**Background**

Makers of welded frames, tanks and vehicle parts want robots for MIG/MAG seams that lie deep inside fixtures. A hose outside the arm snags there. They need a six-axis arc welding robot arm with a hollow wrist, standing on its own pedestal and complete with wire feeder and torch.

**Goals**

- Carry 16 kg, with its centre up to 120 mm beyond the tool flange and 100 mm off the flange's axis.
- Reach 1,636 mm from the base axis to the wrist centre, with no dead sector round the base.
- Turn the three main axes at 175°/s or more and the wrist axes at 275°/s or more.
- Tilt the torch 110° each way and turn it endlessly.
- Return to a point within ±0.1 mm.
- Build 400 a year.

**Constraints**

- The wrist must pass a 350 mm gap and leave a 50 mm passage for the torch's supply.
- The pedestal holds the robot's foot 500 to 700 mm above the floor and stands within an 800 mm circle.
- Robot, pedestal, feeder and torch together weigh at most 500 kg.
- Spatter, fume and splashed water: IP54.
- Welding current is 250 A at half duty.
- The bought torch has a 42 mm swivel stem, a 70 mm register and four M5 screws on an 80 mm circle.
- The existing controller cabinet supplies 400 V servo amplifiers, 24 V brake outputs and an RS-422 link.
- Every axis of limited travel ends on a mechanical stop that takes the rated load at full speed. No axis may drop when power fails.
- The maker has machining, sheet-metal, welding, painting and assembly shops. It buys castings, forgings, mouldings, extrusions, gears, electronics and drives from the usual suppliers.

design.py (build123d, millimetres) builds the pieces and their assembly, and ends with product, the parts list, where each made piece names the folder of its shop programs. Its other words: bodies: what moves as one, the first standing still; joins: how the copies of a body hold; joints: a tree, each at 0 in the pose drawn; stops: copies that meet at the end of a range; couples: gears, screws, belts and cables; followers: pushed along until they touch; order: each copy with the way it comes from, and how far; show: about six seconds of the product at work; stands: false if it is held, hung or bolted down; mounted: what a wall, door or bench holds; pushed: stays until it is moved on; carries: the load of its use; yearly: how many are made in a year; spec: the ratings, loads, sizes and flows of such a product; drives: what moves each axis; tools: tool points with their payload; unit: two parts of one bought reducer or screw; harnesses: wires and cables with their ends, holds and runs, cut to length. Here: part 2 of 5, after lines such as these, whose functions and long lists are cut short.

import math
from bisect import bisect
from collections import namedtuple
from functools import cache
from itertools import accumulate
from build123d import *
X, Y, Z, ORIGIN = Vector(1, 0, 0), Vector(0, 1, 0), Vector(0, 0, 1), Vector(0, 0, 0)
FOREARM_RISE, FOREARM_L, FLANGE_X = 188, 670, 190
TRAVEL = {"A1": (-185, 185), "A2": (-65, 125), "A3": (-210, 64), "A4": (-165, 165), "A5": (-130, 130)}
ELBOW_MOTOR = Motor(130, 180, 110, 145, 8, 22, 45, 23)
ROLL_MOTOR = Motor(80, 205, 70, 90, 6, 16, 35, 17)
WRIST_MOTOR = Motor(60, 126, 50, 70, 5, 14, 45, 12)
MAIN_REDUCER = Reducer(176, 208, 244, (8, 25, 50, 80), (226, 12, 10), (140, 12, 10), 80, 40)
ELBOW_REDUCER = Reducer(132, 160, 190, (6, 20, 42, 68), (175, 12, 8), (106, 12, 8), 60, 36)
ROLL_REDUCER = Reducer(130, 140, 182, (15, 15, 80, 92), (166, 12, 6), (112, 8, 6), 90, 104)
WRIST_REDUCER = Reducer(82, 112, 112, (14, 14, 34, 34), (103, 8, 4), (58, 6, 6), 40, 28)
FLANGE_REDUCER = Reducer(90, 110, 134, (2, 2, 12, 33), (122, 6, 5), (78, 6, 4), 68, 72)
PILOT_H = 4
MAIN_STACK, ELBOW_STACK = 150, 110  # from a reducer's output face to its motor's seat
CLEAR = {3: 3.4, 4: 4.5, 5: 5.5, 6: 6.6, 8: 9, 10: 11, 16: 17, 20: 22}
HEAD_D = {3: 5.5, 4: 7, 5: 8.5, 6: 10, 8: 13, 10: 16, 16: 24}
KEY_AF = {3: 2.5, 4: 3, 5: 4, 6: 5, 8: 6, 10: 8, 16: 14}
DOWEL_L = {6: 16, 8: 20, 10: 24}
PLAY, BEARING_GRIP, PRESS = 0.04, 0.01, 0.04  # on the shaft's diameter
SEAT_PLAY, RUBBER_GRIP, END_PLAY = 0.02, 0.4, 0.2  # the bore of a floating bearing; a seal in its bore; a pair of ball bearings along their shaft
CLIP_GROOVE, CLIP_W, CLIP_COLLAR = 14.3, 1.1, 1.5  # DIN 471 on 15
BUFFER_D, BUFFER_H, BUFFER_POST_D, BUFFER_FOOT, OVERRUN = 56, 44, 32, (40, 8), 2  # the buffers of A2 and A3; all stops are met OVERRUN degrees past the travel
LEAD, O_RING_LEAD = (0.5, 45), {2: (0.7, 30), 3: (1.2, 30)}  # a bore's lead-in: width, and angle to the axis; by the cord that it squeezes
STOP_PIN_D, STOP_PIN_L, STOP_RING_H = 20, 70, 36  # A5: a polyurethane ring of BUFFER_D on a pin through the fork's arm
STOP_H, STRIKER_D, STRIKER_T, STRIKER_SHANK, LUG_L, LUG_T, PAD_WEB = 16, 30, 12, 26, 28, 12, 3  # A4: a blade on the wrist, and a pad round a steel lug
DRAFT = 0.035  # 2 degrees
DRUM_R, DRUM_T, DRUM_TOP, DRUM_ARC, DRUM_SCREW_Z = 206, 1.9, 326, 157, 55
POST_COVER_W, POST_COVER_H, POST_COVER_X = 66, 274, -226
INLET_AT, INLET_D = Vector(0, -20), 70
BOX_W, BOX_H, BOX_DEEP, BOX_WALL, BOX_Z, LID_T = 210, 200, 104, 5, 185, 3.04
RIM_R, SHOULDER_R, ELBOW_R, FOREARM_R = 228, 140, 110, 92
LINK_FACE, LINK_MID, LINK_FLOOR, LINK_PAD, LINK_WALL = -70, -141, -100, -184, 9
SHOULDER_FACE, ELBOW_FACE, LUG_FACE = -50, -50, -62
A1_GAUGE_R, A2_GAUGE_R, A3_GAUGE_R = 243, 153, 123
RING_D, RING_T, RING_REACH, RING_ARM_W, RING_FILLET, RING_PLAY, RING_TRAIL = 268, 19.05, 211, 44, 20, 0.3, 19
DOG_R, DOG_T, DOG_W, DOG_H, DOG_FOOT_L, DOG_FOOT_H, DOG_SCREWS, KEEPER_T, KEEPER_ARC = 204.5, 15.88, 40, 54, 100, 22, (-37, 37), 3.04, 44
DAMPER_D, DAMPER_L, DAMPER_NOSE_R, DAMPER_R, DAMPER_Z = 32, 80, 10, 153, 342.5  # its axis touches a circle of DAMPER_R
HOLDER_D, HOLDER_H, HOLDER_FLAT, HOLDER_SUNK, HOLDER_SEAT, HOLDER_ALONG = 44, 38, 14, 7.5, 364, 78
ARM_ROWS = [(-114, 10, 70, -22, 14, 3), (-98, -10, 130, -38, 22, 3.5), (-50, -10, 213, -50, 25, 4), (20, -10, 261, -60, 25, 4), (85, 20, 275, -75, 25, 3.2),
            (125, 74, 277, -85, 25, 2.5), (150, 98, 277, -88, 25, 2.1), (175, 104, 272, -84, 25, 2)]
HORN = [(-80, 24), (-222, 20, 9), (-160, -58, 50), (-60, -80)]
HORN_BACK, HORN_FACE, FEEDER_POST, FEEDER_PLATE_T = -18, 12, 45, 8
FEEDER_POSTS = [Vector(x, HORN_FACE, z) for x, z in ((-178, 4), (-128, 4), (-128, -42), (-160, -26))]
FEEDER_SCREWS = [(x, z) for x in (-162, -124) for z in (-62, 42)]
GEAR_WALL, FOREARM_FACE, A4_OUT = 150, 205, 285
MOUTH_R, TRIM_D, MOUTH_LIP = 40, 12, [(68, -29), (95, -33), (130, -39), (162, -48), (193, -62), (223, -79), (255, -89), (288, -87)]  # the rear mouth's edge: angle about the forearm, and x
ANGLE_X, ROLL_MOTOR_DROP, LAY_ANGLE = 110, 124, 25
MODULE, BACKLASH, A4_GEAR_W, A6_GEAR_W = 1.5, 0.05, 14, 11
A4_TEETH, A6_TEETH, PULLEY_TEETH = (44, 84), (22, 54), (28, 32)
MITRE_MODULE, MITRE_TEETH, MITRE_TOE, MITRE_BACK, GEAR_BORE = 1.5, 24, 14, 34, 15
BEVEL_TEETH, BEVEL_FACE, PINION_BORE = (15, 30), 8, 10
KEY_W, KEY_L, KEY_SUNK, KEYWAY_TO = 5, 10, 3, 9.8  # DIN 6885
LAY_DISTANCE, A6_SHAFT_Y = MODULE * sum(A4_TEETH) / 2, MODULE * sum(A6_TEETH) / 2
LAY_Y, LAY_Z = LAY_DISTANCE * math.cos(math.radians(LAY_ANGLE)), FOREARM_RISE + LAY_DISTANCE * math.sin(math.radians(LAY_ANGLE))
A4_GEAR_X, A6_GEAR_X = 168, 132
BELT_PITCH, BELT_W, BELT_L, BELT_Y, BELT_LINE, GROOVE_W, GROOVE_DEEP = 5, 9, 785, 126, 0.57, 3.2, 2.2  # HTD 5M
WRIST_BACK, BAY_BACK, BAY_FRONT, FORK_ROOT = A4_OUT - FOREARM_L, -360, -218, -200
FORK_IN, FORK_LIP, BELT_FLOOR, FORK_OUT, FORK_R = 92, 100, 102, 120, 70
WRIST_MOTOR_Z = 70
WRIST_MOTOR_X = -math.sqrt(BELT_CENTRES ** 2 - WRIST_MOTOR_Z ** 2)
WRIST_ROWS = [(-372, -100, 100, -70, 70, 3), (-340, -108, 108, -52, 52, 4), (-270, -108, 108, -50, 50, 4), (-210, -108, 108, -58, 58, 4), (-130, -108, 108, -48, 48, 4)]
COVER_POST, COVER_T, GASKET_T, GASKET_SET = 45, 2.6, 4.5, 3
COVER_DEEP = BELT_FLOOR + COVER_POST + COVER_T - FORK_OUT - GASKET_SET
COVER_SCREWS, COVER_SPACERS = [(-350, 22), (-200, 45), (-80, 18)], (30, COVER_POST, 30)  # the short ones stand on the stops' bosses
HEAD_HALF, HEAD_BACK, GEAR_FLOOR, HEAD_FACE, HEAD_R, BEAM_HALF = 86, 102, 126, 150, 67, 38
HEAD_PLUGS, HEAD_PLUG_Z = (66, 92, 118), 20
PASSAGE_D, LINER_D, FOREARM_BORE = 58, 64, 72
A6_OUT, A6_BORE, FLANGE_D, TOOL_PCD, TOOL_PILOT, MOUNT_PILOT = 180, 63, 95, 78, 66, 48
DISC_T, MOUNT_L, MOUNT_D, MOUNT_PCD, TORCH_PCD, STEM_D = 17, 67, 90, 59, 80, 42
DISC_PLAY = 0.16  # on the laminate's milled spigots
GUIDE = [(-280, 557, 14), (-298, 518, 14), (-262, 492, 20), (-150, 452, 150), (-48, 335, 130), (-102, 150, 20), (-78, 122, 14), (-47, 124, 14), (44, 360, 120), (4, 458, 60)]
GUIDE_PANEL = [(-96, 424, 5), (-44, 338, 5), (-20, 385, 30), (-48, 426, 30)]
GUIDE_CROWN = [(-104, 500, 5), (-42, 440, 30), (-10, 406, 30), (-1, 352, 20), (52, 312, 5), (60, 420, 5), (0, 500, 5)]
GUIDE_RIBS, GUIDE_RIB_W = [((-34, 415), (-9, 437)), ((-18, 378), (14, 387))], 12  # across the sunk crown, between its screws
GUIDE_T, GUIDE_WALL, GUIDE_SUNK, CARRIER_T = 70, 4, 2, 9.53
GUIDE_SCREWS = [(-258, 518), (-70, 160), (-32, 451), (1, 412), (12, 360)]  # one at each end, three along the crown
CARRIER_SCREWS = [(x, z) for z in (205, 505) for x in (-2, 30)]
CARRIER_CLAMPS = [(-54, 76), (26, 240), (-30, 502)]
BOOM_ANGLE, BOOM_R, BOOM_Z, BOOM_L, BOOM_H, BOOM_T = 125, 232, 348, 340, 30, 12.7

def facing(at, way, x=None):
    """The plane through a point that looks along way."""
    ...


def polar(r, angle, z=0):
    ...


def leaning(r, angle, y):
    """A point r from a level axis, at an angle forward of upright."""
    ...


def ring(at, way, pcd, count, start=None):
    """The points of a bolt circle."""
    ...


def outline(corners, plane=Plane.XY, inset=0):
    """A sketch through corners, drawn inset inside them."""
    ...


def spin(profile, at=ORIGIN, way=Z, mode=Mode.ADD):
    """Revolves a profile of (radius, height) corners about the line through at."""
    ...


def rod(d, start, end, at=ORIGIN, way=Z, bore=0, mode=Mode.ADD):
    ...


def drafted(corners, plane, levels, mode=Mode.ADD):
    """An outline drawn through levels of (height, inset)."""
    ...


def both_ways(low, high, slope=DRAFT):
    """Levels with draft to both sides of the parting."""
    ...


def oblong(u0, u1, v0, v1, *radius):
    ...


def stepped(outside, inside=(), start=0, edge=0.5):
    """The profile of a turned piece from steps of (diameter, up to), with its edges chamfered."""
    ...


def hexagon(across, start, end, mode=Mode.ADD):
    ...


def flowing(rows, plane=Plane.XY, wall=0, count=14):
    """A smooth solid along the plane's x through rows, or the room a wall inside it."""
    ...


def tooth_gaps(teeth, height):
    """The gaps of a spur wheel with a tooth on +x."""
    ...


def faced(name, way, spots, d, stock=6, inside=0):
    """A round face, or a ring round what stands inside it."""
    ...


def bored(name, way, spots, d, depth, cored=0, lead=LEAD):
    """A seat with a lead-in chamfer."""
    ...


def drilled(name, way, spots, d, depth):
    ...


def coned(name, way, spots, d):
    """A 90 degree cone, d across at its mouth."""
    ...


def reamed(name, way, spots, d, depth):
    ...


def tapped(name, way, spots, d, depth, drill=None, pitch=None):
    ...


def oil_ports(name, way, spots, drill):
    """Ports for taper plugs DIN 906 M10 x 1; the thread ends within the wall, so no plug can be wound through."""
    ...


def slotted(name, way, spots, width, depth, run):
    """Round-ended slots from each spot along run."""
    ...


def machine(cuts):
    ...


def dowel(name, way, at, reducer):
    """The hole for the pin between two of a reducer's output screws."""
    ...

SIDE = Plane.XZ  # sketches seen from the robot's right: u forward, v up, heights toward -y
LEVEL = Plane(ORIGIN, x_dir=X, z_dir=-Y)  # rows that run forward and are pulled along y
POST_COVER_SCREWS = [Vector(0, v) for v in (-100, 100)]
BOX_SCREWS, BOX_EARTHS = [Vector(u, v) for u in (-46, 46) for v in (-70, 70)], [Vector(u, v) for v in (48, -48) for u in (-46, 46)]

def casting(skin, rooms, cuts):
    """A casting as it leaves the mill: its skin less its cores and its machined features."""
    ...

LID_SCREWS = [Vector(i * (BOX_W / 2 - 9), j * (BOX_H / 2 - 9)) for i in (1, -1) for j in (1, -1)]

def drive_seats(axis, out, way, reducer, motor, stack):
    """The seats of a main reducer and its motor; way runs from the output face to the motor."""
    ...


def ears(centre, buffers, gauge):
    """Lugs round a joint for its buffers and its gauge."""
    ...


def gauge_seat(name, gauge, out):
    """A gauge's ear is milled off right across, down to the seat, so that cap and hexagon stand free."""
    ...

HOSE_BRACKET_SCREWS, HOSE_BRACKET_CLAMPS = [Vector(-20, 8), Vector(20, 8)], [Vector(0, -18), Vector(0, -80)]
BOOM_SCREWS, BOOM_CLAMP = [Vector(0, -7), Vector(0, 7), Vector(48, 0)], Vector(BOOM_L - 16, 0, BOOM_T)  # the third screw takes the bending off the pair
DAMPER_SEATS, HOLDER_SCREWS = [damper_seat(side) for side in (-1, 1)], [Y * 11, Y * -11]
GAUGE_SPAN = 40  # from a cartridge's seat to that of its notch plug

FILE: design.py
# ================================================================ arm housing
def ring_recess(way, at, spigot):
    """The recess at a bore's mouth that squeezes a 2 mm O-ring on a spigot by a fifth."""
    return bored("O-ring recess", way, [at], spigot + 3.2, 2.8, spigot, (0.6, 30))


ANGLE_SPIGOT, CAP_SPIGOT = 72, 48
A3_SEAT, BORE_AT = LINK_FACE + ELBOW_STACK, Z * FOREARM_RISE
LAY_AT = Vector(0, LAY_Y, LAY_Z)
A3_GAUGE = leaning(A3_GAUGE_R, 180, ELBOW_FACE)
A3_BUFFERS = [leaning(A3_GAUGE_R, -sum(TRAVEL["A3"]) / 2, ELBOW_FACE)]  # one ends the travel both ways
ANGLE_SCREWS = [facing(BORE_AT, X).from_local_coords(polar(81, angle)) for angle in (-33, 57)]
ANGLE_GRIP, CASE_DOWEL_D = 32, 8
CASE_DOWELS, ARM_DOWELS = ([polar(ROLL_REDUCER.case_ring[0] / 2, angle) for angle in pair] for pair in ((30, -30), (0, 180)))  # at both ends of the A4 reducer's case: they take the stop's blow into the arm
ARM_CLAMP, ARCH_CLAMPS = Vector(184, -42, 112), [Vector(194, LAY_Y + 43, LAY_Z), Vector(112, 0, 275)]
ARM_EARTH = leaning(90, 150, A3_SEAT)
ARM_CUTS = [
    faced("elbow face", -Y, [Y * ELBOW_FACE], 292, 36),
    *drive_seats("A3", Y * LINK_FACE, Y, ELBOW_REDUCER, ELBOW_MOTOR, ELBOW_STACK),
    tapped("buffers", -Y, A3_BUFFERS, 16, 35),
    gauge_seat("gauge seat", A3_GAUGE, -Z),
    tapped("gauge", -Y, [A3_GAUGE], 10, 36),
    faced("arch clamp seat", Y, ARCH_CLAMPS[:1], 40),
    tapped("arch clamp", Y, ARCH_CLAMPS[:1], 6, 10),
    faced("earth seat", Y, [ARM_EARTH], 20),
    tapped("earth", Y, [ARM_EARTH], 6, 12),
    oil_ports("A3 oil plugs", Y, ring(Y * A3_SEAT, Y, 152, 2, 90), 26),
    faced("forearm face", X, [BORE_AT + X * FOREARM_FACE], 290, 12),
    bored("A4 spigot", X, [BORE_AT + X * FOREARM_FACE], ROLL_REDUCER.spigot, 14, 134, O_RING_LEAD[3]),
    faced("gear room floor", X, [BORE_AT + X * (GEAR_WALL + 11)], 130, 5),
    bored("seal seat", X, [BORE_AT + X * (GEAR_WALL + 11)], 100, 8, 88),
    tapped("A4 case screws", X, ring(BORE_AT + X * FOREARM_FACE, X, *ROLL_REDUCER.case_ring[:2]), 6, 18),
    reamed("A4 case dowels", X, [facing(BORE_AT + X * FOREARM_FACE, X).from_local_coords(p) for p in ARM_DOWELS], CASE_DOWEL_D, DOWEL_L[CASE_DOWEL_D] / 2),
    faced("angle screw seats", X, [p + X * (GEAR_WALL + ANGLE_GRIP) for p in ANGLE_SCREWS], 17, 24),
    drilled("angle screws", X, [p + X * (GEAR_WALL + ANGLE_GRIP) for p in ANGLE_SCREWS], CLEAR[8], ANGLE_GRIP + 7),
    slotted("angle housing seat", Y, [Vector(GEAR_WALL - 10, 136, 106)], 20, 106, Z * 178),
    bored("pinion room", -X, [LAY_AT + X * GEAR_WALL], ANGLE_SPIGOT, 36),
    ring_recess(-X, LAY_AT + X * GEAR_WALL, ANGLE_SPIGOT),
    slotted("crown clamp seat", Y, [ARCH_CLAMPS[1] + Vector(-8, 40, 10)], 20, 48, X * 16),
    slotted("clamp seat", -Y, [ARM_CLAMP + Vector(-10, -50, -10)], 20, 62, X * 20)]
ARM_FIXTURE = [drilled("feeder screws", Y, FEEDER_POSTS, CLEAR[6], HORN_FACE - HORN_BACK + 3)]
ARM_JIG = [tapped("clamp", -Z, [ARM_CLAMP], 10, 14), tapped("crown clamp", Z, ARCH_CLAMPS[1:], 6, 12),
           *(oil_ports(name, way, [BORE_AT + X * (A4_GEAR_X + 4) + way * FOREARM_R], 27) for name, way in (("A4 oil filler", Z), ("A4 oil drain", -Z)))]


@cache
def arm_skin():
    with BuildPart() as part:
        spin([(0, ELBOW_FACE - 3), (ELBOW_R - 2, ELBOW_FACE - 3), (ELBOW_R, 0), (ELBOW_R - 3, A3_SEAT + 3, 14), (0, A3_SEAT + 3)], way=Y)
        add(flowing([(x, z0, z1, -y1, -y0, n) for x, z0, z1, y0, y1, n in ARM_ROWS], LEVEL, count=20))
        spin([(0, GEAR_WALL - 8), (FOREARM_R, GEAR_WALL - 2, 6), (FOREARM_R, FOREARM_FACE + 2), (0, FOREARM_FACE + 9)], BORE_AT, X)
        lobe = [(1, LAY_Z - 52), (LAY_Y + 47, LAY_Z - 45, 44), (LAY_Y + 47, LAY_Z + 45, 44), (1, LAY_Z + 48.5)]
        loft([outline(lobe, Plane(X * x, x_dir=Y + X * lean, z_dir=X - Y * lean)) for x, lean in ((GEAR_WALL - 7, DRAFT), (FOREARM_FACE + 5.5, -0.025))], ruled=True)
        drafted(HORN, SIDE, [(-HORN_FACE, 1), (0, 0), (-HORN_BACK - 4, 1), (-HORN_BACK, 5)])
        ears(ORIGIN, A3_BUFFERS, A3_GAUGE)
    return part.part


@cache
def arm_rooms():
    flange = LINK_FACE + ELBOW_REDUCER.steps[2]
    with BuildPart() as elbow:
        spin([(0, -80), (94, -80), (94, flange - 3), (77, flange - 3), (77, flange + 28), (96, flange + 32, 4), (95, A3_SEAT - 22, 5), (52, A3_SEAT - 22),
              (52, A3_SEAT + 10), (0, A3_SEAT + 10)], way=Y)
    with BuildPart() as forearm:
        add(flowing([(x, z0, z1, -y1, -y0, n) for x, z0, z1, y0, y1, n in ARM_ROWS[2:6]], LEVEL, wall=8))
        rod(2 * ELBOW_R + 2, -100, 100, way=Y, mode=Mode.SUBTRACT)
        rod(306, -100, ELBOW_FACE + 8, way=Y, mode=Mode.SUBTRACT)
        spin([(0, -110), (MOUTH_R, -110), (MOUTH_R, 100), (44, 120), (44, GEAR_WALL + 13), (67, GEAR_WALL + 13), (67, FOREARM_FACE + 12), (0, FOREARM_FACE + 12)], BORE_AT, X)
    return [elbow.part, forearm.part]


def make_arm_housing():
    return casting(arm_skin(), arm_rooms(), ARM_FIXTURE + ARM_CUTS + ARM_JIG)


# ---------------------------------------------------------------- A4 angle gear, about the point where its two shafts meet
APEX = LAY_AT + X * ANGLE_X
ANGLE_FRONT, ANGLE_BACK, CAP_PCD = GEAR_WALL - ANGLE_X, -40, 61
ROLL_SEAT, TUBE_SEAT, TUBE_PCD = Z * -ROLL_MOTOR_DROP, Z * (17 - ROLL_MOTOR_DROP), 58
INPUT_BEARING_Z, SHIM_T = 36, 0.5  # the shim is chosen to set the bevel pinion's mesh
ANGLE_CUTS = [
    faced("spigot end", X, [X * (ANGLE_FRONT + 8)], 84, 8),
    faced("flange and spigot", X, [X * ANGLE_FRONT], 216, 14, ANGLE_SPIGOT - PLAY),
    tapped("housing screws", X, [p - LAY_AT + X * ANGLE_FRONT for p in ANGLE_SCREWS], 8, 18.5, 20.5),
    faced("cap seat", -X, [X * ANGLE_BACK], 84, 8),
    bored("gear room", -X, [X * ANGLE_BACK], CAP_SPIGOT, 68, 22),
    ring_recess(-X, X * ANGLE_BACK, CAP_SPIGOT),
    bored("layshaft bearing", -X, [X * 28], 35, 16 + END_PLAY, 22),
    drilled("layshaft way", -X, [X * 44], 29, 10),
    tapped("cap screws", -X, ring(X * ANGLE_BACK, X, CAP_PCD, 4), 5, 12),
    faced("motor seat", -Z, [ROLL_SEAT], 120, 8),
    bored("motor pilot", -Z, [ROLL_SEAT], ROLL_MOTOR.pilot, TUBE_SEAT.Z - ROLL_SEAT.Z, 38, O_RING_LEAD[2]),
    bored("input bearing", -Z, [TUBE_SEAT], 47, SHIM_T - TUBE_SEAT.Z - INPUT_BEARING_Z, 38),
    drilled("gear way", -Z, [Z * (SHIM_T - INPUT_BEARING_Z)], 42, 30),
    tapped("tube screws", -Z, ring(TUBE_SEAT, Z, TUBE_PCD, 4), 4, 12.5),
    tapped("motor screws", -Z, ring(ROLL_SEAT, Z, ROLL_MOTOR.pcd, 4), 6, 15)]
ANGLE_JIG = [oil_ports("A4 oil level", Y, [Y * 41], 20)]


@cache
def angle_skin():
    with BuildPart() as part:
        spin([(0, ANGLE_BACK - 5), (37, ANGLE_BACK - 2), (40, -20), (40, ANGLE_FRONT + 10), (0, ANGLE_FRONT + 13)], way=X)
        drafted(oblong(-33, 33, -ROLL_MOTOR_DROP + 5, 0, 8), SIDE, [(-33, 6), *both_ways(-27, 27), (33, 6)])
        drafted(oblong(-35, 36, -36, 36, 10), SIDE, [(-41, 9), *both_ways(-32, 1)])
        drafted(oblong(-41, 39.9, -ROLL_MOTOR_DROP - 4, -ROLL_MOTOR_DROP + 24, 3), SIDE, both_ways(-41, 41))
        drafted(oblong(13, ANGLE_FRONT + 4, -8, 39, 3), SIDE, both_ways(-1, 54))
        drafted(oblong(12, ANGLE_FRONT + 3, -103, -20, 3), SIDE, both_ways(-1, 29))
    return part.part


@cache
def angle_rooms():
    with BuildPart() as part:
        spin([(0, -50), (20, -50), (20, 24), (11, 26), (11, 58), (0, 58)], way=X)
        rod(38, -ROLL_MOTOR_DROP - 8, 0)
    return [part.part]


def make_angle_housing():
    return casting(angle_skin(), angle_rooms(), ANGLE_CUTS + ANGLE_JIG)


# ================================================================ wrist body: each fork arm is the other turned half round the forearm
COVER = [(-372, 0, 200), (-370.8, -46, 28), (-230, -46, 500), (-50, -FORK_R, 300), (FORK_R + 2, -FORK_R, FORK_R - 1), (FORK_R + 2, FORK_R, FORK_R - 1),
         (-110, FORK_R, 500), (-295, 112, 200), (-369.2, 112, 28)]  # round at the fork's tip, waisted, and raised at the back over its motor
COVER_TRIM = [(124, 0), (124, 40), (69, 40)]  # across and out: a flat on the cover's raised corner, so that the wrist passes 350 at any roll


def fork_point(side, x, y, z):
    """A point of the right fork arm (side -1) or of the left one (side 1)."""
    return Vector(x, side * y, -side * z)


def spacer_seats(side):
    return [fork_point(side, x, BELT_FLOOR + COVER_POST - length, z) for (x, z), length in zip(COVER_SCREWS, COVER_SPACERS)]


def fork_cuts(side, *seats):
    way, motor = Y * side, fork_point(side, WRIST_MOTOR_X - 2, BELT_FLOOR + 2, WRIST_MOTOR_Z)
    posts = spacer_seats(side)
    return [
        faced("cover seat", way, [fork_point(side, x, FORK_OUT, z) for x, z in ((-310, 33), (-160, 20), (-10, 0))], 236, 8),
        *seats,
        slotted("motor screw seats", way, ring(motor, Y, WRIST_MOTOR.pcd, 4), 10, 2, X * 4),
        slotted("motor pilot slot", way, [motor], WRIST_MOTOR.pilot + 1, 20, X * 4),
        slotted("motor screw slots", way, ring(motor - way * 2, Y, WRIST_MOTOR.pcd, 4), CLEAR[5], 11, X * 4),
        faced("spacer seats", way, posts, 14),
        tapped("cover spacers", way, posts, 6, 16),
        slotted("motor seat", Z * -side, [fork_point(side, BAY_BACK + 10, FORK_IN - 10, 116)], 20, 80, X * 84),
        slotted("screw seat", Z * -side, [fork_point(side, BAY_BACK + 10, -66, 92)], 20, 93, way * 132)]


A4_NOTCH, A4_STRIKER, A5_BUFFER = Vector(-370, 106, -82), Vector(-372, -105, 0), Vector(-89, -FORK_OUT, 0)
BAY_CLAMP_X, WRIST_GATE = -330, Vector((WRIST_BACK + BAY_BACK) / 2, 0, 85)
A5_GAUGE, HOSE_WAY_D = Vector(86, FORK_OUT, 0), 84
WRIST_CUTS = [
    *fork_cuts(-1, bored("reducer seat", -Y, [Y * -FORK_OUT], WRIST_REDUCER.spigot, FORK_OUT - FORK_LIP, 84), bored("output bore", -Y, [Y * -FORK_LIP], 90, 12, 84),
               tapped("case screws", -Y, ring(Y * -FORK_LIP, Y, *WRIST_REDUCER.case_ring[:2]), 4, 11, 12.2)),
    *fork_cuts(1, bored("floating bearing", Y, [Y * FORK_OUT], 90 + SEAT_PLAY, 32, 84), tapped("A5 gauge", Y, [A5_GAUGE], 10, 31)),
    faced("back", -X, [X * WRIST_BACK], 184, 10),
    bored("pilot", -X, [X * WRIST_BACK], ROLL_REDUCER.pilot, PILOT_H + 4 + END_PLAY, FOREARM_BORE),
    drilled("screws", -X, ring(X * WRIST_BACK, X, *ROLL_REDUCER.out_ring[:2]), CLEAR[6], 32),
    dowel("A4 dowel", -X, X * WRIST_BACK, ROLL_REDUCER),
    faced("notch seat", -X, [A4_NOTCH], 20),
    faced("striker seat", -X, [A4_STRIKER], STRIKER_D + 2),
    tapped("notch plug", -X, [A4_NOTCH], 6, 12),
    reamed("striker", -X, [A4_STRIKER], STOP_PIN_D, STRIKER_SHANK + 0.5),
    reamed("stop pin", -Y, [A5_BUFFER], STOP_PIN_D, FORK_OUT - FORK_IN + 3),
    faced("gate pad", Z, [WRIST_GATE], 40),
    tapped("earth", Z, [WRIST_GATE], 6, 14)]
WRIST_JIG = [*(tapped("plugs", Y * side, [Vector(x, side * (BELT_FLOOR + 2), 0) for x in (BAY_CLAMP_X, -250, -120)], 6, 20) for side in (1, -1)),
             *(tapped("wall plugs", Z * side, [Vector(-205, y, side * 56) for y in (-66, 66)], 10, 14, 57) for side in (1, -1))]  # the mill's clamping holes, closed afterwards
WRIST_KEY_WAYS = [drilled("key ways", X, ring(X * (FORK_ROOT + 4), X, *ROLL_REDUCER.out_ring[:2]), 7, 24)]  # a straight key reaches the A4 screws through them


@cache
def wrist_skin():
    with BuildPart() as arm:
        loft([outline(COVER, SIDE.offset(y), inset) for y, inset in ((FORK_IN - 8, 2), (FORK_IN + 8, -2), (FORK_OUT + 8, -2))], ruled=True)
        drafted(oblong(-400, 100, 7.5 - FORK_IN, FORK_IN - 7.5), Plane.XY, both_ways(-125, 125, -0.025), Mode.SUBTRACT)
    with BuildPart() as part:
        add([arm.part, arm.part.rotate(Axis.X, 180)])
        add(flowing(WRIST_ROWS, count=10))
        drafted(oblong(60, A5_GAUGE.X + 12, FORK_IN + 2, FORK_OUT + 3, 3), Plane.XY, both_ways(-12, 12))
        spin([(0, WRIST_BACK - 8), (88, WRIST_BACK - 2), (88, BAY_BACK + 2, 4), (0, BAY_BACK + 8)], way=X)
        drafted(oblong(-420, 130, -FORK_OUT - 6, FORK_OUT + 6), Plane.XY, both_ways(-120, 120, 0.03), Mode.INTERSECT)
        drafted(oblong(BAY_BACK + 5, BAY_FRONT, 5 - FORK_IN, FORK_IN - 5, 12), Plane.XY, both_ways(-125, 125, -0.025), Mode.SUBTRACT)
        drafted(oblong(FORK_ROOT, 200, 1 - FORK_IN, FORK_IN - 1, 55), Plane.XY, both_ways(-125, 125, -0.025), Mode.SUBTRACT)
    return part.part


@cache
def wrist_rooms():
    with BuildPart() as belt:
        extrude(outline(COVER, SIDE.offset(BELT_FLOOR + 2), 6), 26)
        rod(2 * FORK_R - 4, 0, 200, way=-Y, mode=Mode.SUBTRACT)
        for boss, height in ((oblong(-390, -351, -A4_NOTCH.Z - 10, -A4_NOTCH.Z + 10, 5), 14), (oblong(-390, -336, -20, 31, 8), 30), (oblong(A5_BUFFER.X - 20, -56, -20, 28, 14), 30)):
            extrude(outline(boss, SIDE.offset(BELT_FLOOR)), height, mode=Mode.SUBTRACT)
        rod(84, FORK_IN - 4, FORK_OUT + 8, way=-Y)
    with BuildPart() as passage:
        spin([(0, WRIST_BACK - 12), (FOREARM_BORE / 2, WRIST_BACK - 12), (FOREARM_BORE / 2, BAY_BACK + 10), (HOSE_WAY_D / 2, BAY_FRONT - 10), (HOSE_WAY_D / 2, FORK_ROOT + 10), (0, FORK_ROOT + 10)], way=X)
    return [belt.part, belt.part.rotate(Axis.X, 180), passage.part]


def make_wrist_body():
    return casting(wrist_skin(), wrist_rooms(), WRIST_JIG + WRIST_KEY_WAYS + WRIST_CUTS)


def cover_form(wall):
    """The cover's outside, or the room a wall inside it."""
    with BuildPart() as part:
        edge = [(COVER_DEEP - 10 + (10 - wall) * math.sin(math.radians(a)), 11 - (10 - wall) * math.cos(math.radians(a))) for a in (4, 25, 47, 68, 90)]
        loft([outline(COVER, Plane.XY.offset(z), inset) for z, inset in ((0, wall - 0.2), edge[0])], ruled=True)
        loft([outline(COVER, Plane.XY.offset(z), inset) for z, inset in edge])
        extrude(outline(COVER_TRIM, Plane.YZ.offset(-400), -wall), 400, mode=Mode.SUBTRACT)
    return part.part


COVER_CUTS = [drilled("screws", Z, [Vector(x, y, COVER_DEEP) for x, y in COVER_SCREWS], 8.5, 5)]


def make_drive_cover():
    with BuildPart() as part:
        add(cover_form(0))
        add(cover_form(COVER_T), mode=Mode.SUBTRACT)
        machine(COVER_CUTS)
    return part.part


def make_cover_gasket():
    with BuildPart() as part:
        extrude(outline(COVER, Plane.XY, -1), GASKET_T)
        extrude(outline(COVER, Plane.XY, 5), GASKET_T, mode=Mode.SUBTRACT)
    return part.part


# ================================================================ tilting head
A6_SHAFT = Y * A6_SHAFT_Y
A6_BEARING, A6_BEARING_X = (20, 42, 12), 36  # a light series, which leaves a web of 4 to the liner's seat
KEEPERS = [Vector(GEAR_FLOOR, 36, z) for z in (16, -16)]
HEAD_SCREWS = ring(X * HEAD_FACE, X, *FLANGE_REDUCER.case_ring[:2])
TRUNNION_PCD, NOTCH_H, INSERT_D, INSERT_H = 59, 8.5, 10, 4.5
A5_NOTCH = A5_GAUGE - Y * (GAUGE_SPAN - NOTCH_H)
HEAD_CUTS = [
    faced("front", X, [X * HEAD_FACE], 196, 10),
    bored("gear room", X, [X * HEAD_FACE], 92, HEAD_FACE - GEAR_FLOOR, 52),
    bored("pinion room", X, [A6_SHAFT + X * HEAD_FACE], 50, HEAD_FACE - GEAR_FLOOR, 36),
    bored("A6 spigot", X, [X * HEAD_FACE], FLANGE_REDUCER.spigot, 3.5, 92),
    bored("liner seat", X, [X * GEAR_FLOOR], LINER_D, 20, 52),
    bored("passage", X, [X * (GEAR_FLOOR - 20)], PASSAGE_D, 12, 52),
    bored("shaft bearings", X, [A6_SHAFT + X * GEAR_FLOOR], A6_BEARING[1], GEAR_FLOOR - A6_BEARING_X + END_PLAY, 36),
    drilled("gear way", X, [A6_SHAFT + X * A6_BEARING_X], 39, 28),
    faced("keeper seats", X, KEEPERS, 16, 25),
    tapped("keepers", X, KEEPERS, 5, 11),
    tapped("housing screws", X, HEAD_SCREWS, 5, 14),
    faced("right hub", -Y, [Y * -HEAD_HALF], 96),
    bored("A5 pilot", -Y, [Y * -HEAD_HALF], WRIST_REDUCER.pilot, PILOT_H + 1),
    tapped("A5 screws", -Y, ring(Y * -HEAD_HALF, Y, *WRIST_REDUCER.out_ring[:2]), 6, 16),
    faced("left hub", Y, [Y * HEAD_HALF], 96),
    bored("mitre room", Y, [Y * HEAD_HALF], 48, 51),
    ring_recess(Y, Y * HEAD_HALF, 48),
    tapped("trunnion screws", Y, ring(Y * HEAD_HALF, Y, TRUNNION_PCD, 4), 4, 12.5),
    faced("notch seat", Y, [A5_NOTCH - Y * INSERT_H], INSERT_D)]
HEAD_JIG = [oil_ports(name, way, [A6_SHAFT + way * 45], 27) for name, way in (("oil filler", Z), ("oil drain", -Z))]
HEAD_JIG += [tapped("side plugs", Y, [Vector(x, HEAD_HALF + 1.4, HEAD_PLUG_Z) for x in HEAD_PLUGS], 6, 10)]  # flush, to pass the fork
HEAD_FRONT = [(88, -BEAM_HALF, 16), (88, BEAM_HALF, 16), (0, HEAD_R + 10, HEAD_R), (-88, BEAM_HALF, 16), (-88, -BEAM_HALF, 16), (0, -HEAD_R - 10, HEAD_R)]


@cache
def head_skin():
    with BuildPart() as part:
        extrude(outline(oblong(-88, 88, -BEAM_HALF, BEAM_HALF, 14), Plane.YZ), HEAD_BACK + 10)
        spin([(0, -90), (45, -90, 4), (45, 90, 4), (0, 90)], way=Y)
        loft([outline(HEAD_FRONT, Plane.YZ.offset(x), inset) for x, inset in ((HEAD_BACK - 14, 6), (HEAD_BACK + 8, -0.5), (HEAD_FACE + 8, -0.5))], ruled=True)
        drafted(oblong(-60, HEAD_FACE + 5, -87.9, 87.9), Plane.XY, both_ways(-80, 80, 0.025), Mode.INTERSECT)
        drafted(oblong(-80, HEAD_BACK - 2, -56, 29.5, 10), Plane.XY, both_ways(-80, 80, -0.025), Mode.SUBTRACT)
    return part.part


@cache
def head_rooms():
    with BuildPart() as passage:
        rod(52, HEAD_BACK - 12, HEAD_FACE + 8, way=X)
    with BuildPart() as shaft:
        rod(36, -10, HEAD_FACE + 8, A6_SHAFT, X)
        rod(38, A6_SHAFT_Y - 19, HEAD_HALF + 6, way=Y)
    return [passage.part, shaft.part]


def make_tilting_head():
    return casting(head_skin(), head_rooms(), HEAD_CUTS + HEAD_JIG)


# ================================================================ hose guide, drawn flat: x forward, y along the link arm
def guide_form(wall):
    with BuildPart() as part:
        half = GUIDE_T / 2
        rim = [(half - 10 + (10 - wall) * math.sin(math.radians(a)), 11 - (10 - wall) * math.cos(math.radians(a))) for a in (2, 30, 60, 90)]
        for side in (1, -1):
            drafted(GUIDE, Plane.XY, [(0, wall), (side * rim[0][0], rim[0][1])])
            loft([outline(GUIDE, Plane.XY.offset(side * z), inset) for z, inset in rim])
        drafted(GUIDE_PANEL, Plane.XY, [(half - 9 - wall, 3.5 - wall / 2), (half + 0.2 - wall, -3 - wall / 2)], Mode.SUBTRACT)
        drafted(GUIDE_CROWN, Plane.XY, [(half - GUIDE_SUNK - wall, -wall / 2), (half + 0.2 - wall, -3 - wall / 2)], Mode.SUBTRACT)
        for start, end in ((Vector(a), Vector(b)) for a, b in GUIDE_RIBS):
            drafted(oblong(0, (end - start).length, -GUIDE_RIB_W / 2, GUIDE_RIB_W / 2, 4), facing(start, Z, end - start), [(half - GUIDE_SUNK - wall, wall / 2 - 1), (half - wall, wall / 2 + 2)])
        for x, y in GUIDE_SCREWS[:2]:
            spin([(0, -GUIDE_SUNK), (10 + wall / 2, -GUIDE_SUNK), (13 + wall / 2, 0.2), (0, 0.2)], Vector(x, y, half - wall), mode=Mode.SUBTRACT)
    return part.part


GUIDE_CUTS = [drilled("screws", Z, [Vector(x, y, GUIDE_T / 2) for x, y in GUIDE_SCREWS], 13, GUIDE_T + 1)]


def make_hose_guide():
    with BuildPart() as part:
        add(guide_form(0))
        add(guide_form(GUIDE_WALL), mode=Mode.SUBTRACT)
        machine(GUIDE_CUTS)
    return part.part


# ================================================================ plates
CARRIER = [(-64, -22, 12), (-32, -22, 12), (-44, 110, 60), (-20, 186, 14), (46, 186, 8), (46, 256, 14), (26, 300, 20), (20, 470, 16), (46, 486, 8), (46, 522, 8),
           (-40, 526, 60), (-272, 562, 12), (-290, 522, 14), (-262, 500, 10), (-140, 462, 150), (-36, 340, 130), (-90, 156, 20), (-68, 110, 40)]
CARRIER_CUTS = [tapped("guide screws and clamps", Z, [Vector(x, y, CARRIER_T) for x, y in GUIDE_SCREWS + CARRIER_CLAMPS], 8, CARRIER_T + 3)]
HOSE_BRACKET_CUTS = [tapped("clamps", Z, [p + Z * CARRIER_T for p in HOSE_BRACKET_CLAMPS], 8, CARRIER_T + 3),
                     drilled("screws", Z, [p + Z * CARRIER_T for p in HOSE_BRACKET_SCREWS], CLEAR[6], CARRIER_T + 3)]
BOOM_CUTS = [tapped("clamp", Z, [BOOM_CLAMP], 8, BOOM_T + 3), drilled("screws", Z, [p + Z * BOOM_T for p in BOOM_SCREWS], CLEAR[8], BOOM_T + 3)]
# A4's stop and its zeroing gauge stand on two tabs, so that a blow on the one leaves the other where it is.
TAB_T, TAB_SCREWS = 7.94, [polar(ROLL_REDUCER.case_ring[0] / 2, angle) for angle in (-75, -45, -15, 15)]
STOP_TAB, LUG_AT = [(62, -50, 4), (84, -50, 8), (125, -23, 6), (125, 23, 6), (84, 50, 8), (62, 50, 4), (62, 32, 6), (72, 0, 50), (62, -32, 6)], Vector(107.5, 0, TAB_T)
TAB_CUTS = [drilled("screws", Z, [p + Z * TAB_T for p in TAB_SCREWS[2:]], CLEAR[6], 9), reamed("dowels", Z, [p + Z * TAB_T for p in CASE_DOWELS], CASE_DOWEL_D, 9)]
GAUGE_TAB_CUTS = [tapped("gauge", Z, [Vector(A4_NOTCH.Y, A4_NOTCH.Z, TAB_T)], 10, 11), drilled("screws", Z, [p + Z * TAB_T for p in TAB_SCREWS[:2]], CLEAR[6], 11)]


def plate(corners, thickness, holes, cuts=()):
    """A flat piece with clearance holes (diameter, places) and its tapped ones."""
    with BuildPart() as part:
        with BuildSketch():
            add(outline(corners))
            for d, places in holes:
                with Locations(*places):
                    Circle(d / 2, mode=Mode.SUBTRACT)
        extrude(amount=thickness)
        machine(cuts)
    return part.part


def make_guide_carrier():
    return plate(CARRIER, CARRIER_T, [(CLEAR[8], CARRIER_SCREWS)], CARRIER_CUTS)


def make_hose_bracket():
    return plate([(30, 20, 8), (-30, 20, 8), (-30, -10, 20), (-16, -96, 12), (16, -96, 12), (30, -10, 20)], CARRIER_T, [], HOSE_BRACKET_CUTS)

def make_hose_boom():
    return plate(oblong(-16, BOOM_L, -BOOM_H / 2, BOOM_H / 2, 6), BOOM_T, [], BOOM_CUTS)


def make_stop_tab():
    with BuildPart() as part:
        add(plate(STOP_TAB, TAB_T, [], TAB_CUTS))
        with BuildSketch(Plane(LUG_AT)):
            SlotOverall(LUG_L, LUG_T)
        extrude(amount=STOP_H)
    return part.part


def make_stop_pad():
    """A wedge that is stretched over the lug; the striker's blade meets either flank squarely."""
    angle = math.radians(180 - TRAVEL["A4"][1] - OVERRUN)
    flank = [(x, x * math.tan(angle) - STRIKER_T / 2 / math.cos(angle), 2) for x in (LUG_AT.X + side * (LUG_L / 2 + PAD_WEB) for side in (1, -1))]
    with BuildPart() as part:
        with BuildSketch():
            add(outline(flank + [(x, -y, r) for x, y, r in flank[::-1]]))
            with Locations((LUG_AT.X, 0)):
                SlotOverall(LUG_L - 2 * RUBBER_GRIP, LUG_T - RUBBER_GRIP, mode=Mode.SUBTRACT)
        extrude(amount=STOP_H)
    return part.part


def make_gauge_tab():
    return plate([(8, -77, 6), (53, -51, 6), (84, -51, 10), (119, -72, 10), (119, -95, 12), (14, -90, 6)], TAB_T, [], GAUGE_TAB_CUTS)


def make_stop_ring():
    with BuildPart() as part:
        with BuildSketch() as sketch:
            Circle(RING_D / 2)
            Rectangle(RING_REACH, RING_ARM_W, align=(Align.MIN, Align.CENTER))
            fillet(sketch.vertices().group_by(Axis.X)[-2], RING_FILLET)
            fillet(sketch.vertices().group_by(Axis.X)[-1], 3)
            Circle(MAIN_REDUCER.flange_d / 2 + RING_PLAY, mode=Mode.SUBTRACT)
        extrude(amount=RING_T)
    return part.part


DOG_CUTS = [drilled("screws", Y, [Vector(x, DOG_FOOT_H, DOG_T / 2) for x in DOG_SCREWS], CLEAR[8], DOG_FOOT_H + 1)]


def make_stop_dog():
    """Its foot lies between two shoulders in the base frame's post."""
    half = [(DOG_FOOT_L / 2, 0, 2), (DOG_FOOT_L / 2, DOG_FOOT_H, 2), (DOG_W / 2, DOG_FOOT_H, 8), (DOG_W / 2, DOG_H, 2)]
    return plate(half + [(-x, y, r) for x, y, r in half[::-1]], DOG_T, [], DOG_CUTS)


def make_ring_keeper():
    pcd, count, screw = MAIN_REDUCER.case_ring
    with BuildPart() as part:
        revolve(outline(oblong(MAIN_REDUCER.spigot / 2 + 0.3, RING_D / 2 - 2, 0, KEEPER_T), SIDE), Axis.Z, KEEPER_ARC)
        machine([drilled("screws", Z, [polar(pcd / 2, KEEPER_ARC / 2 + side * 180 / count, KEEPER_T) for side in (1, -1)], CLEAR[screw], KEEPER_T)])
    return part.part


def make_box_gasket():
    return plate(oblong(-58, 58, -84, 84, 8), GASKET_T, [(12.4, BOX_SCREWS + BOX_EARTHS), (INLET_D + 1, [INLET_AT])])


def make_lid_gasket():
    with BuildPart() as part:
        with BuildSketch():
            RectangleRounded(BOX_W + 2, BOX_H + 2, 10)
            RectangleRounded(BOX_W - 14, BOX_H - 14, 32, mode=Mode.SUBTRACT)
            with Locations(*LID_SCREWS):
                Circle(5.2, mode=Mode.SUBTRACT)
        extrude(amount=GASKET_T)
    return part.part


def make_post_cover():
    return plate(oblong(-POST_COVER_W / 2, POST_COVER_W / 2, -POST_COVER_H / 2, POST_COVER_H / 2, 3), DRUM_T, [(6, POST_COVER_SCREWS)])


def make_feeder_plate():
    return plate([(-86, 52, 8), (-172, 52, 12), (-196, 4, 20), (-172, -72, 12), (-86, -72, 8)], FEEDER_PLATE_T,
                 [(CLEAR[6], [(p.X, p.Z) for p in FEEDER_POSTS] + FEEDER_SCREWS)])


# ================================================================ turned pieces, each along z
def turned(profile, cuts=()):
    with BuildPart() as part:
        spin(profile)
        machine(cuts)
    return part.part


def keyseat(*middles):
    return slotted("keyseats", X, [Vector(GEAR_BORE / 2 + 1, 0, z - (KEY_L - KEY_W) / 2) for z in middles], KEY_W, KEY_SUNK + 1, Z * (KEY_L - KEY_W))


Gear = namedtuple("Gear", "teeth width bore keyway")  # keyway: how far from the axis it ends
A4_PINION, A4_GEAR = Gear(A4_TEETH[0], A4_GEAR_W, GEAR_BORE, KEYWAY_TO), Gear(A4_TEETH[1], A4_GEAR_W, 85, 0)
A6_PINION, A6_GEAR = Gear(A6_TEETH[0], A6_GEAR_W, GEAR_BORE, KEYWAY_TO), Gear(A6_TEETH[1], A6_GEAR_W, 68, 35.4)


def gear_blank(gear, stock=0):
    """stock: what is left in the bore for grinding."""
    r, tip, w = gear.bore / 2, MODULE * (gear.teeth + 2) / 2, gear.width
    return [(r + 0.5, 0), (tip - 0.5, 0), (tip, 0.5), (tip, w - 0.5), (tip - 0.5, w), (r + 0.5, w), (r - stock, w - 0.5 - stock), (r - stock, 0.5 + stock)]


def spur(gear, cuts=()):
    with BuildPart() as part:
        spin(gear_blank(gear))
        extrude(tooth_gaps(gear.teeth, -1), gear.width + 1.5, dir=Z, mode=Mode.SUBTRACT)
        if gear.keyway:
            extrude(outline(oblong(0, gear.keyway, -KEY_W / 2, KEY_W / 2)), gear.width, mode=Mode.SUBTRACT)
        machine(cuts)
    return part.part


# ---------------------------------------------------------------- A4 train, measured from the bevel gears' apex
GEAR_SEAT, MITRE_KEY = GEAR_BORE + PRESS / 2, (MITRE_TOE + MITRE_BACK) / 2
SEAT_15, SEAT_17, SEAT_20, SEAT_70 = (d + BEARING_GRIP for d in (15, 17, 20, 70))
SHAFT_NOSE, NOSE_START = [(GEAR_BORE - 0.1, MITRE_TOE - CLIP_W), (CLIP_GROOVE, MITRE_TOE)], MITRE_TOE - CLIP_W - CLIP_COLLAR
A4_PINION_Z = A4_GEAR_X - ANGLE_X
A4_PINION_END, A6_PINION_END = A4_PINION_Z + A4_GEAR_W, A6_GEAR_X + A6_GEAR_W


def clip_end(z):
    return [(CLIP_GROOVE, z + CLIP_W), (GEAR_BORE - 0.1, z + CLIP_W + CLIP_COLLAR)]


LAYSHAFT = stepped([(SEAT_15, -MITRE_BACK - 2), (14.6, -MITRE_BACK), (GEAR_SEAT, -MITRE_TOE), (19, 33), (SEAT_15, A4_PINION_END), *clip_end(A4_PINION_END)], start=-47)
LAYSHAFT_CUTS = [keyseat(-MITRE_KEY, A4_PINION_Z + A4_GEAR_W / 2)]
PINION_SEAT, PINION_FLOOR, PINION_PIN, PINION_BACK = PINION_BORE + PRESS / 2, 21, 31, INPUT_BEARING_Z
INPUT_END, INPUT_SHOULDER = ROLL_MOTOR_DROP - 7, INPUT_BEARING_Z + 14
INPUT_SHAFT = stepped([(PINION_SEAT, PINION_BACK + 0.2), (SEAT_20, INPUT_SHOULDER), (28, INPUT_END)], start=PINION_FLOOR + 1)
MOTOR_KEYWAY_TO, MOTOR_KEYWAY_L = ROLL_MOTOR.shaft / 2 + 2.3, 24  # DIN 6885; the motor's keyed shaft slides in it, and sets nothing
INPUT_SHAFT_CUTS = [reamed("cross pin", X, [Vector(PINION_BORE / 2, 0, PINION_PIN)], 3, PINION_BORE + 1), drilled("keyway run-out", X, [Vector(14, 0, INPUT_END - MOTOR_KEYWAY_L - 1)], 7, 9),
                    reamed("motor shaft", Z, [Z * INPUT_END], ROLL_MOTOR.shaft, 30)]
ANGLE_CAP = stepped([(CAP_SPIGOT - PLAY, 4), (74, 17)], [(35, 11), (29, 13), (0, 17)])
ANGLE_CAP_CUTS = [drilled("screws", Z, ring(Z * 17, Z, CAP_PCD, 4), CLEAR[5], 14)]
TUBE_GAP, TUBE_GRIP = 0.5, 5.5  # the flange stands off its seat, so that the screws clamp the bearing's outer ring on the shim
A4_TUBE = stepped([(46.8, TUBE_GAP - TUBE_SEAT.Z), (68, TUBE_GRIP - TUBE_SEAT.Z)], [(40, TUBE_GRIP - TUBE_SEAT.Z)], start=INPUT_SHOULDER)
A4_TUBE_CUTS = [drilled("screws", Z, ring(Z * (TUBE_GRIP - TUBE_SEAT.Z), Z, TUBE_PCD, 4), CLEAR[4], TUBE_GRIP)]
A4_GEAR_PCD, A4_SEAL = 96, (A4_GEAR.bore, 100, 7)  # a seal at each end of the hollow input shuts the oil out of the hose passage
A4_GEAR_CUTS = [drilled("screws", Z, ring(Z * A4_GEAR_W, Z, A4_GEAR_PCD, 6), CLEAR[4], A4_GEAR_W + 1)]
FOREARM_LINER = stepped([(FOREARM_BORE + 5, 140), (ROLL_REDUCER.pilot - 0.2, 144)], [(FOREARM_BORE, 144)], edge=0.8)


def make_a4_layshaft():
    return turned(LAYSHAFT, LAYSHAFT_CUTS)


def make_a4_input_shaft():
    with BuildPart() as part:
        add(turned(INPUT_SHAFT, INPUT_SHAFT_CUTS))
        extrude(outline(oblong(0, MOTOR_KEYWAY_TO, -KEY_W / 2, KEY_W / 2), Plane.XY.offset(INPUT_END)), -MOTOR_KEYWAY_L, mode=Mode.SUBTRACT)
    return part.part


def make_a4_bearing_tube():
    return turned(A4_TUBE, A4_TUBE_CUTS)


def make_angle_cap():
    return turned(ANGLE_CAP, ANGLE_CAP_CUTS)


def make_a4_pinion():
    return spur(A4_PINION)


def make_a4_gear():
    return spur(A4_GEAR, A4_GEAR_CUTS)


def make_forearm_liner():
    return turned(FOREARM_LINER)


# ---------------------------------------------------------------- head: z is the distance from the wrist centre
CASE_BACK, CASE_FACE, CLAMP_END = A6_OUT - FLANGE_REDUCER.steps[2], A6_OUT - FLANGE_REDUCER.steps[1], 184
PULLEY_IN, PULLEY_OUT, PULLEY_HUB = BELT_Y - 3, BELT_Y + BELT_W + 3, 10
PULLEY_KEY = (PULLEY_IN + PULLEY_OUT - 1) / 2
FORK_BEARING_Y, INPUT_BEARINGS_Y, TRUNNION_FACE, FORK_SEAL = 100, (92, 104), 116, (75, 90, 7)
TRUNNION = stepped([(48 - PLAY, HEAD_HALF), (FORK_SEAL[0], FORK_BEARING_Y), (SEAT_70, FORK_BEARING_Y + 10), (67, FORK_BEARING_Y + 12.65), (69.9, TRUNNION_FACE), (48, PULLEY_IN - 1)],
                   [(40, HEAD_HALF - 2), (35, INPUT_BEARINGS_Y[1] + 10.1), (30, PULLEY_IN - 1)], start=HEAD_HALF - 6)  # with a groove for DIN 471 on 70
TRUNNION_GROOVE = (37, INPUT_BEARINGS_Y[0] - 1.6, INPUT_BEARINGS_Y[0])  # DIN 472 in 35
TRUNNION_CUTS = [drilled("screws", Z, ring(Z * TRUNNION_FACE, Z, TRUNNION_PCD, 4), CLEAR[4], TRUNNION_FACE - HEAD_HALF + 1)]
A6_INPUT_SHAFT = stepped([*((d, z + A6_SHAFT_Y) for d, z in [*SHAFT_NOSE, (GEAR_SEAT, MITRE_BACK)]), (SEAT_17, INPUT_BEARINGS_Y[0] + 10), (21, INPUT_BEARINGS_Y[1]),
                          (SEAT_17, PULLEY_IN), (GEAR_BORE - BEARING_GRIP, PULLEY_OUT - 1)], start=NOSE_START + A6_SHAFT_Y, edge=0.4)
A6_INPUT_SHAFT_CUTS = [keyseat(MITRE_KEY + A6_SHAFT_Y, PULLEY_KEY), tapped("end screw", Z, [Z * (PULLEY_OUT - 1)], 5, 12)]
A6_SHAFT_PROFILE = stepped([*SHAFT_NOSE, (GEAR_SEAT, MITRE_BACK), (SEAT_20, A6_BEARING_X + A6_BEARING[2]), (25, GEAR_FLOOR - A6_BEARING[2]), (SEAT_20, A6_GEAR_X),
                            (SEAT_15, A6_PINION_END), *clip_end(A6_PINION_END)], start=NOSE_START)
A6_TUBE, A6_TUBE_L = (41, 36), GEAR_FLOOR - A6_BEARING_X - 2 * (A6_BEARING[2] + END_PLAY)  # it keeps the outer rings apart
A6_SHAFT_CUTS = [keyseat(MITRE_KEY, A6_GEAR_X + A6_GEAR_W / 2)]
HOLLOW_FLANGE = stepped([(FLANGE_D, FLANGE_X)], [(FLANGE_REDUCER.pilot, A6_OUT + PILOT_H + 0.3), (PASSAGE_D, FLANGE_X - 3), (TOOL_PILOT, FLANGE_X)], start=A6_OUT)
TOOL_FACE, FLANGE_SCREWS_START, ZERO_SLOT_W = Z * FLANGE_X, 15, 4  # at A6's zero a setting key drops into the slots of flange and clamp ring
FLANGE_SCREWS = ring(Z * (A6_OUT + 5), Z, *FLANGE_REDUCER.out_ring[:2], FLANGE_SCREWS_START)
FLANGE_CUTS = [tapped("tool screws", Z, ring(TOOL_FACE, Z, TOOL_PCD, 6), 5, 12), reamed("tool pin", Z, [TOOL_FACE + X * (TOOL_PCD / 2)], 5, 11),
               faced("counterbores", Z, FLANGE_SCREWS, 7.5), drilled("reducer screws", Z, FLANGE_SCREWS, CLEAR[4], 6),
               slotted("zero slot", Z, [TOOL_FACE - X * (FLANGE_D / 2 - 1.5)], ZERO_SLOT_W, 8.5, X * -4)]
FLANGE_HOUSING_CUTS = [bored("reducer seat", Z, [Z * CASE_BACK], FLANGE_REDUCER.spigot, CASE_BACK - HEAD_FACE + 1, lead=O_RING_LEAD[3]),
                       drilled("screws", Z, ring(Z * CASE_BACK, Z, *FLANGE_REDUCER.case_ring[:2]), CLEAR[5], CASE_BACK - HEAD_FACE + 1)]
CLAMP_RING = stepped([(2 * HEAD_R, CLAMP_END)], [(FLANGE_D + 1, CLAMP_END)], start=CASE_FACE)
CLAMP_RING_CUTS = [drilled("screws", Z, ring(Z * CLAMP_END, Z, *FLANGE_REDUCER.case_ring[:2]), CLEAR[5], 7),
                   slotted("zero slot", Z, [Vector(1 - FLANGE_D / 2, 0, CLAMP_END)], ZERO_SLOT_W, 2.5, X * -9)]
LINER_START, COLLAR_D, COLLAR_L = GEAR_FLOOR - 20, 60.6, 4  # the liner, set in retaining compound, shuts the oil out of the passage, and keeps the bush in by its collar
HEAD_LINER = stepped([(LINER_D - PLAY, GEAR_FLOOR), (A6_BORE - 1, CASE_FACE)], [(COLLAR_D + 0.2, LINER_START + COLLAR_L + 0.2), (PASSAGE_D, CASE_FACE)], start=LINER_START)
SWIVEL_BUSH = stepped([(COLLAR_D, LINER_START + COLLAR_L), (PASSAGE_D - 0.2, 128)], [(STEM_D + 0.1, 128)], start=LINER_START)
DISC_END, MOUNT_END = FLANGE_X + DISC_T, FLANGE_X + DISC_T + MOUNT_L
# The disc is cut from sheet, its plies across the axis, and has no thread: every screw is drawn tight on a flanged steel bush, whose flange only nips the laminate
DISC_START, DISC_TOP, BUSH_NIP = FLANGE_X - 2.7, DISC_END + 3, 0.04
DISC = stepped([(TOOL_PILOT - DISC_PLAY, FLANGE_X), (FLANGE_D, DISC_END), (MOUNT_PILOT - DISC_PLAY, DISC_TOP)], [(STEM_D, DISC_TOP)], start=DISC_START, edge=0)
Bush = namedtuple("Bush", "bore d length flange_d flange_t")
DISC_SLEEVE, DISC_NUT = Bush(5.3, 8, 6, 11, 1.5), Bush(5, 9, 12, 12, 1.5)
MOUNT_PIN, MOUNT_SCREWS = Vector(-TORCH_PCD / 2, 0, DISC_END), [polar(MOUNT_PCD / 2, angle, DISC_END) for angle in (60, 120, 240, 300)]
SLEEVE_SEATS, NUT_SEATS = ring(Z * (FLANGE_X + DISC_SLEEVE.length), Z, TOOL_PCD, 6), [p - Z * DISC_NUT.length for p in MOUNT_SCREWS]
DISC_CUTS = [faced("sleeve seats", Z, SLEEVE_SEATS, DISC_SLEEVE.flange_d + 0.5, DISC_T), drilled("sleeves", Z, SLEEVE_SEATS, DISC_SLEEVE.d + 0.1, DISC_SLEEVE.length + 1),
             faced("nut seats", -Z, NUT_SEATS, DISC_NUT.flange_d + 0.5, DISC_T), reamed("nuts", Z, MOUNT_SCREWS, DISC_NUT.d, DISC_NUT.length + 1),
             reamed("flange pin", -Z, [Vector(TOOL_PCD / 2, 0, FLANGE_X)], 5, 6), reamed("mount pin", Z, [MOUNT_PIN], 5, 6)]
MOUNT = stepped([(MOUNT_D, MOUNT_END)], [(MOUNT_PILOT, DISC_END + 6), (70, MOUNT_END)], start=DISC_END)
MOUNT_CUTS = [drilled("disc screws", -Z, MOUNT_SCREWS, CLEAR[5], 7), reamed("pin", -Z, [MOUNT_PIN], 5, 6),
              tapped("torch screws", Z, ring(Z * MOUNT_END, Z, TORCH_PCD, 4), 5, 12)]


def make_trunnion():
    with BuildPart() as part:
        spin(TRUNNION)
        rod(*TRUNNION_GROOVE, mode=Mode.SUBTRACT)
        machine(TRUNNION_CUTS)
    return part.part


def make_a6_input_shaft():
    return turned(A6_INPUT_SHAFT, A6_INPUT_SHAFT_CUTS)


def make_a6_shaft():
    return turned(A6_SHAFT_PROFILE, A6_SHAFT_CUTS)


def make_a6_bearing_tube():
    return make_sleeve(*A6_TUBE[::-1], A6_TUBE_L)


def make_a6_pinion():
    return spur(A6_PINION)


def make_a6_gear():
    return spur(A6_GEAR)


def make_hollow_flange():
    return turned(HOLLOW_FLANGE, FLANGE_CUTS)


def make_flange_housing():
    with BuildPart() as part:
        extrude(outline(HEAD_FRONT, Plane.XY.offset(HEAD_FACE)), CASE_BACK - HEAD_FACE)
        machine(FLANGE_HOUSING_CUTS)
    return part.part


def make_clamp_ring():
    return turned(CLAMP_RING, CLAMP_RING_CUTS)


def make_head_liner():
    return turned(HEAD_LINER)


def make_swivel_bush():
    return turned(SWIVEL_BUSH)


def make_insulating_disc():
    return turned(DISC, DISC_CUTS)


def make_torch_mount():
    return turned(MOUNT, MOUNT_CUTS)


# ---------------------------------------------------------------- zeroing: the ground pin is pressed down into the notch of the next link, a cone that needs no clocking
def spanner_flats(across, top, angle=0):
    return slotted("spanner flats", Z, [polar(side * (across / 2 + 3.2), angle, top) - polar(8, angle + 90) for side in (1, -1)], 6.4, 4, polar(16, angle + 90))


GAUGE_BORE, GAUGE_PIN_D, NOTCH_D = 4, 3.99, 5
CARTRIDGE = stepped([(10, -3), (7.6, 0), (16, 5), (9, 8), (12, 16)], start=-28, edge=0.6)
CARTRIDGE_CUTS = [faced("spring room", Z, [Z * 2], 6, 14), reamed("pin", -Z, [Z * -28], GAUGE_BORE, 31), *(spanner_flats(14, 5, angle) for angle in (0, 60, 120))]
GAUGE_PIN = [(0, -31), (0.3, -31), (GAUGE_PIN_D / 2, -28.7), (GAUGE_PIN_D / 2, 13), (2.9, 13), (2.9, 16), (0, 16)]
NOTCH_PLUG = stepped([(6, -2), (4.6, 0), (14, NOTCH_H)], start=-8)
NOTCH_PLUG_CUTS = [coned("notch", Z, [Z * NOTCH_H], NOTCH_D), spanner_flats(12, NOTCH_H)]
NOTCH_INSERT = stepped([(INSERT_D - PLAY, INSERT_H)], edge=0.3)
NOTCH_INSERT_CUTS = [coned("notch", Z, [Z * INSERT_H], NOTCH_D)]
GUIDE_SLEEVE_D = (12, 9)


def make_gauge_cartridge():
    return turned(CARTRIDGE, CARTRIDGE_CUTS)


def make_gauge_pin():
    return turned(GAUGE_PIN)


def make_gauge_spring():  # a coil, drawn as the room that it takes
    return make_sleeve(4.5, 5.5, 11)


def make_notch_plug():
    return turned(NOTCH_PLUG, NOTCH_PLUG_CUTS)


def make_notch_insert():
    return turned(NOTCH_INSERT, NOTCH_INSERT_CUTS)


BUFFER_GRIP = BUFFER_H - 16
BUFFER_POST = stepped([BUFFER_FOOT, (BUFFER_POST_D, BUFFER_H)], [(CLEAR[16], BUFFER_GRIP), (HEAD_D[16] + 1, BUFFER_H)])


STRIKER = stepped([(STOP_PIN_D + PRESS, 0), (STRIKER_D, STOP_H + 2)], start=-STRIKER_SHANK)
STRIKER_CUTS = [slotted("blade", Z, [Vector(-STRIKER_D / 2, side * (STRIKER_T / 2 + 6.4), STOP_H + 2) for side in (1, -1)], 12.8, STOP_H, X * STRIKER_D)]


def make_striker():
    return turned(STRIKER, STRIKER_CUTS)


def make_buffer_post():
    return turned(BUFFER_POST)


HOLDER, HOLDER_GRIP, DAMPER_FOOT = stepped([(HOLDER_D - 0.1, HOLDER_H)]), HOLDER_H - 9, Vector(HOLDER_FLAT, 0, HOLDER_SEAT - DAMPER_Z)
HOLDER_CUTS = [faced("flat", X, [Vector(HOLDER_FLAT, 0, HOLDER_H / 2)], 56, 10), tapped("damper", X, [DAMPER_FOOT], 8, 12),
               faced("counterbores", Z, [p + Z * HOLDER_GRIP for p in HOLDER_SCREWS], 14, 10), drilled("screws", Z, [p + Z * HOLDER_GRIP for p in HOLDER_SCREWS], CLEAR[8], HOLDER_GRIP)]


def make_damper_holder():
    return turned(HOLDER, HOLDER_CUTS)


def make_guide_sleeve():
    return make_sleeve(*GUIDE_SLEEVE_D[::-1], GUIDE_T - GUIDE_SUNK)


# ================================================================ standard parts
def make_sleeve(bore, d, length):
    with BuildPart() as part:
        rod(d, 0, length, bore=bore)
    return part.part


def make_clip(bore, d, thickness):
    with BuildPart() as part:
        rod(d, 0, thickness, bore=bore)
        extrude(outline(oblong(0, d, -thickness, thickness)), thickness, mode=Mode.SUBTRACT)
    return part.part


def make_inner_ring(bore, d, width):
    return turned(stepped([(bore + 0.32 * (d - bore), width)], [(bore, width)], edge=0.3))


def make_outer_ring(bore, d, width):
    return turned(stepped([(d, width)], [(bore + 0.32 * (d - bore) + 0.1, width)], edge=0.3))


def make_beaded_ring(bore, d, width, outer):  # its row of balls is drawn as a bead on the inner ring
    with BuildPart() as part:
        add((make_outer_ring if outer else make_inner_ring)(bore, d, width))
        with Locations(Z * (width / 2)):
            Torus((bore + 0.32 * (d - bore)) / 2, width / 4 + 0.05 * outer, mode=Mode.SUBTRACT if outer else Mode.ADD)
    return part.part


def make_screw(d, length):
    with BuildPart() as part:
        spin([(0, -length), (d / 2 - 0.5, -length), (d / 2, 0.5 - length), (d / 2, 0), (HEAD_D[d] / 2, 0), (HEAD_D[d] / 2, 0.9 * d), (0.45 * HEAD_D[d], d), (0, d)])
        hexagon(KEY_AF[d], 0.45 * d, d, Mode.SUBTRACT)
    return part.part


def make_button_screw(d, length):
    r = {5: 9.5, 6: 10.5, 8: 14}[d] / 2
    with BuildPart() as part:
        spin([(0, -length), (d / 2 - 0.5, -length), (d / 2, 0.5 - length), (d / 2, 0), (r, 0), (r, 0.1 * d), (0.7 * r, 0.55 * d, 0.4 * d), (0, 0.55 * d)])
        hexagon(KEY_AF[d] - 1, 0.15 * d, d, Mode.SUBTRACT)
    return part.part
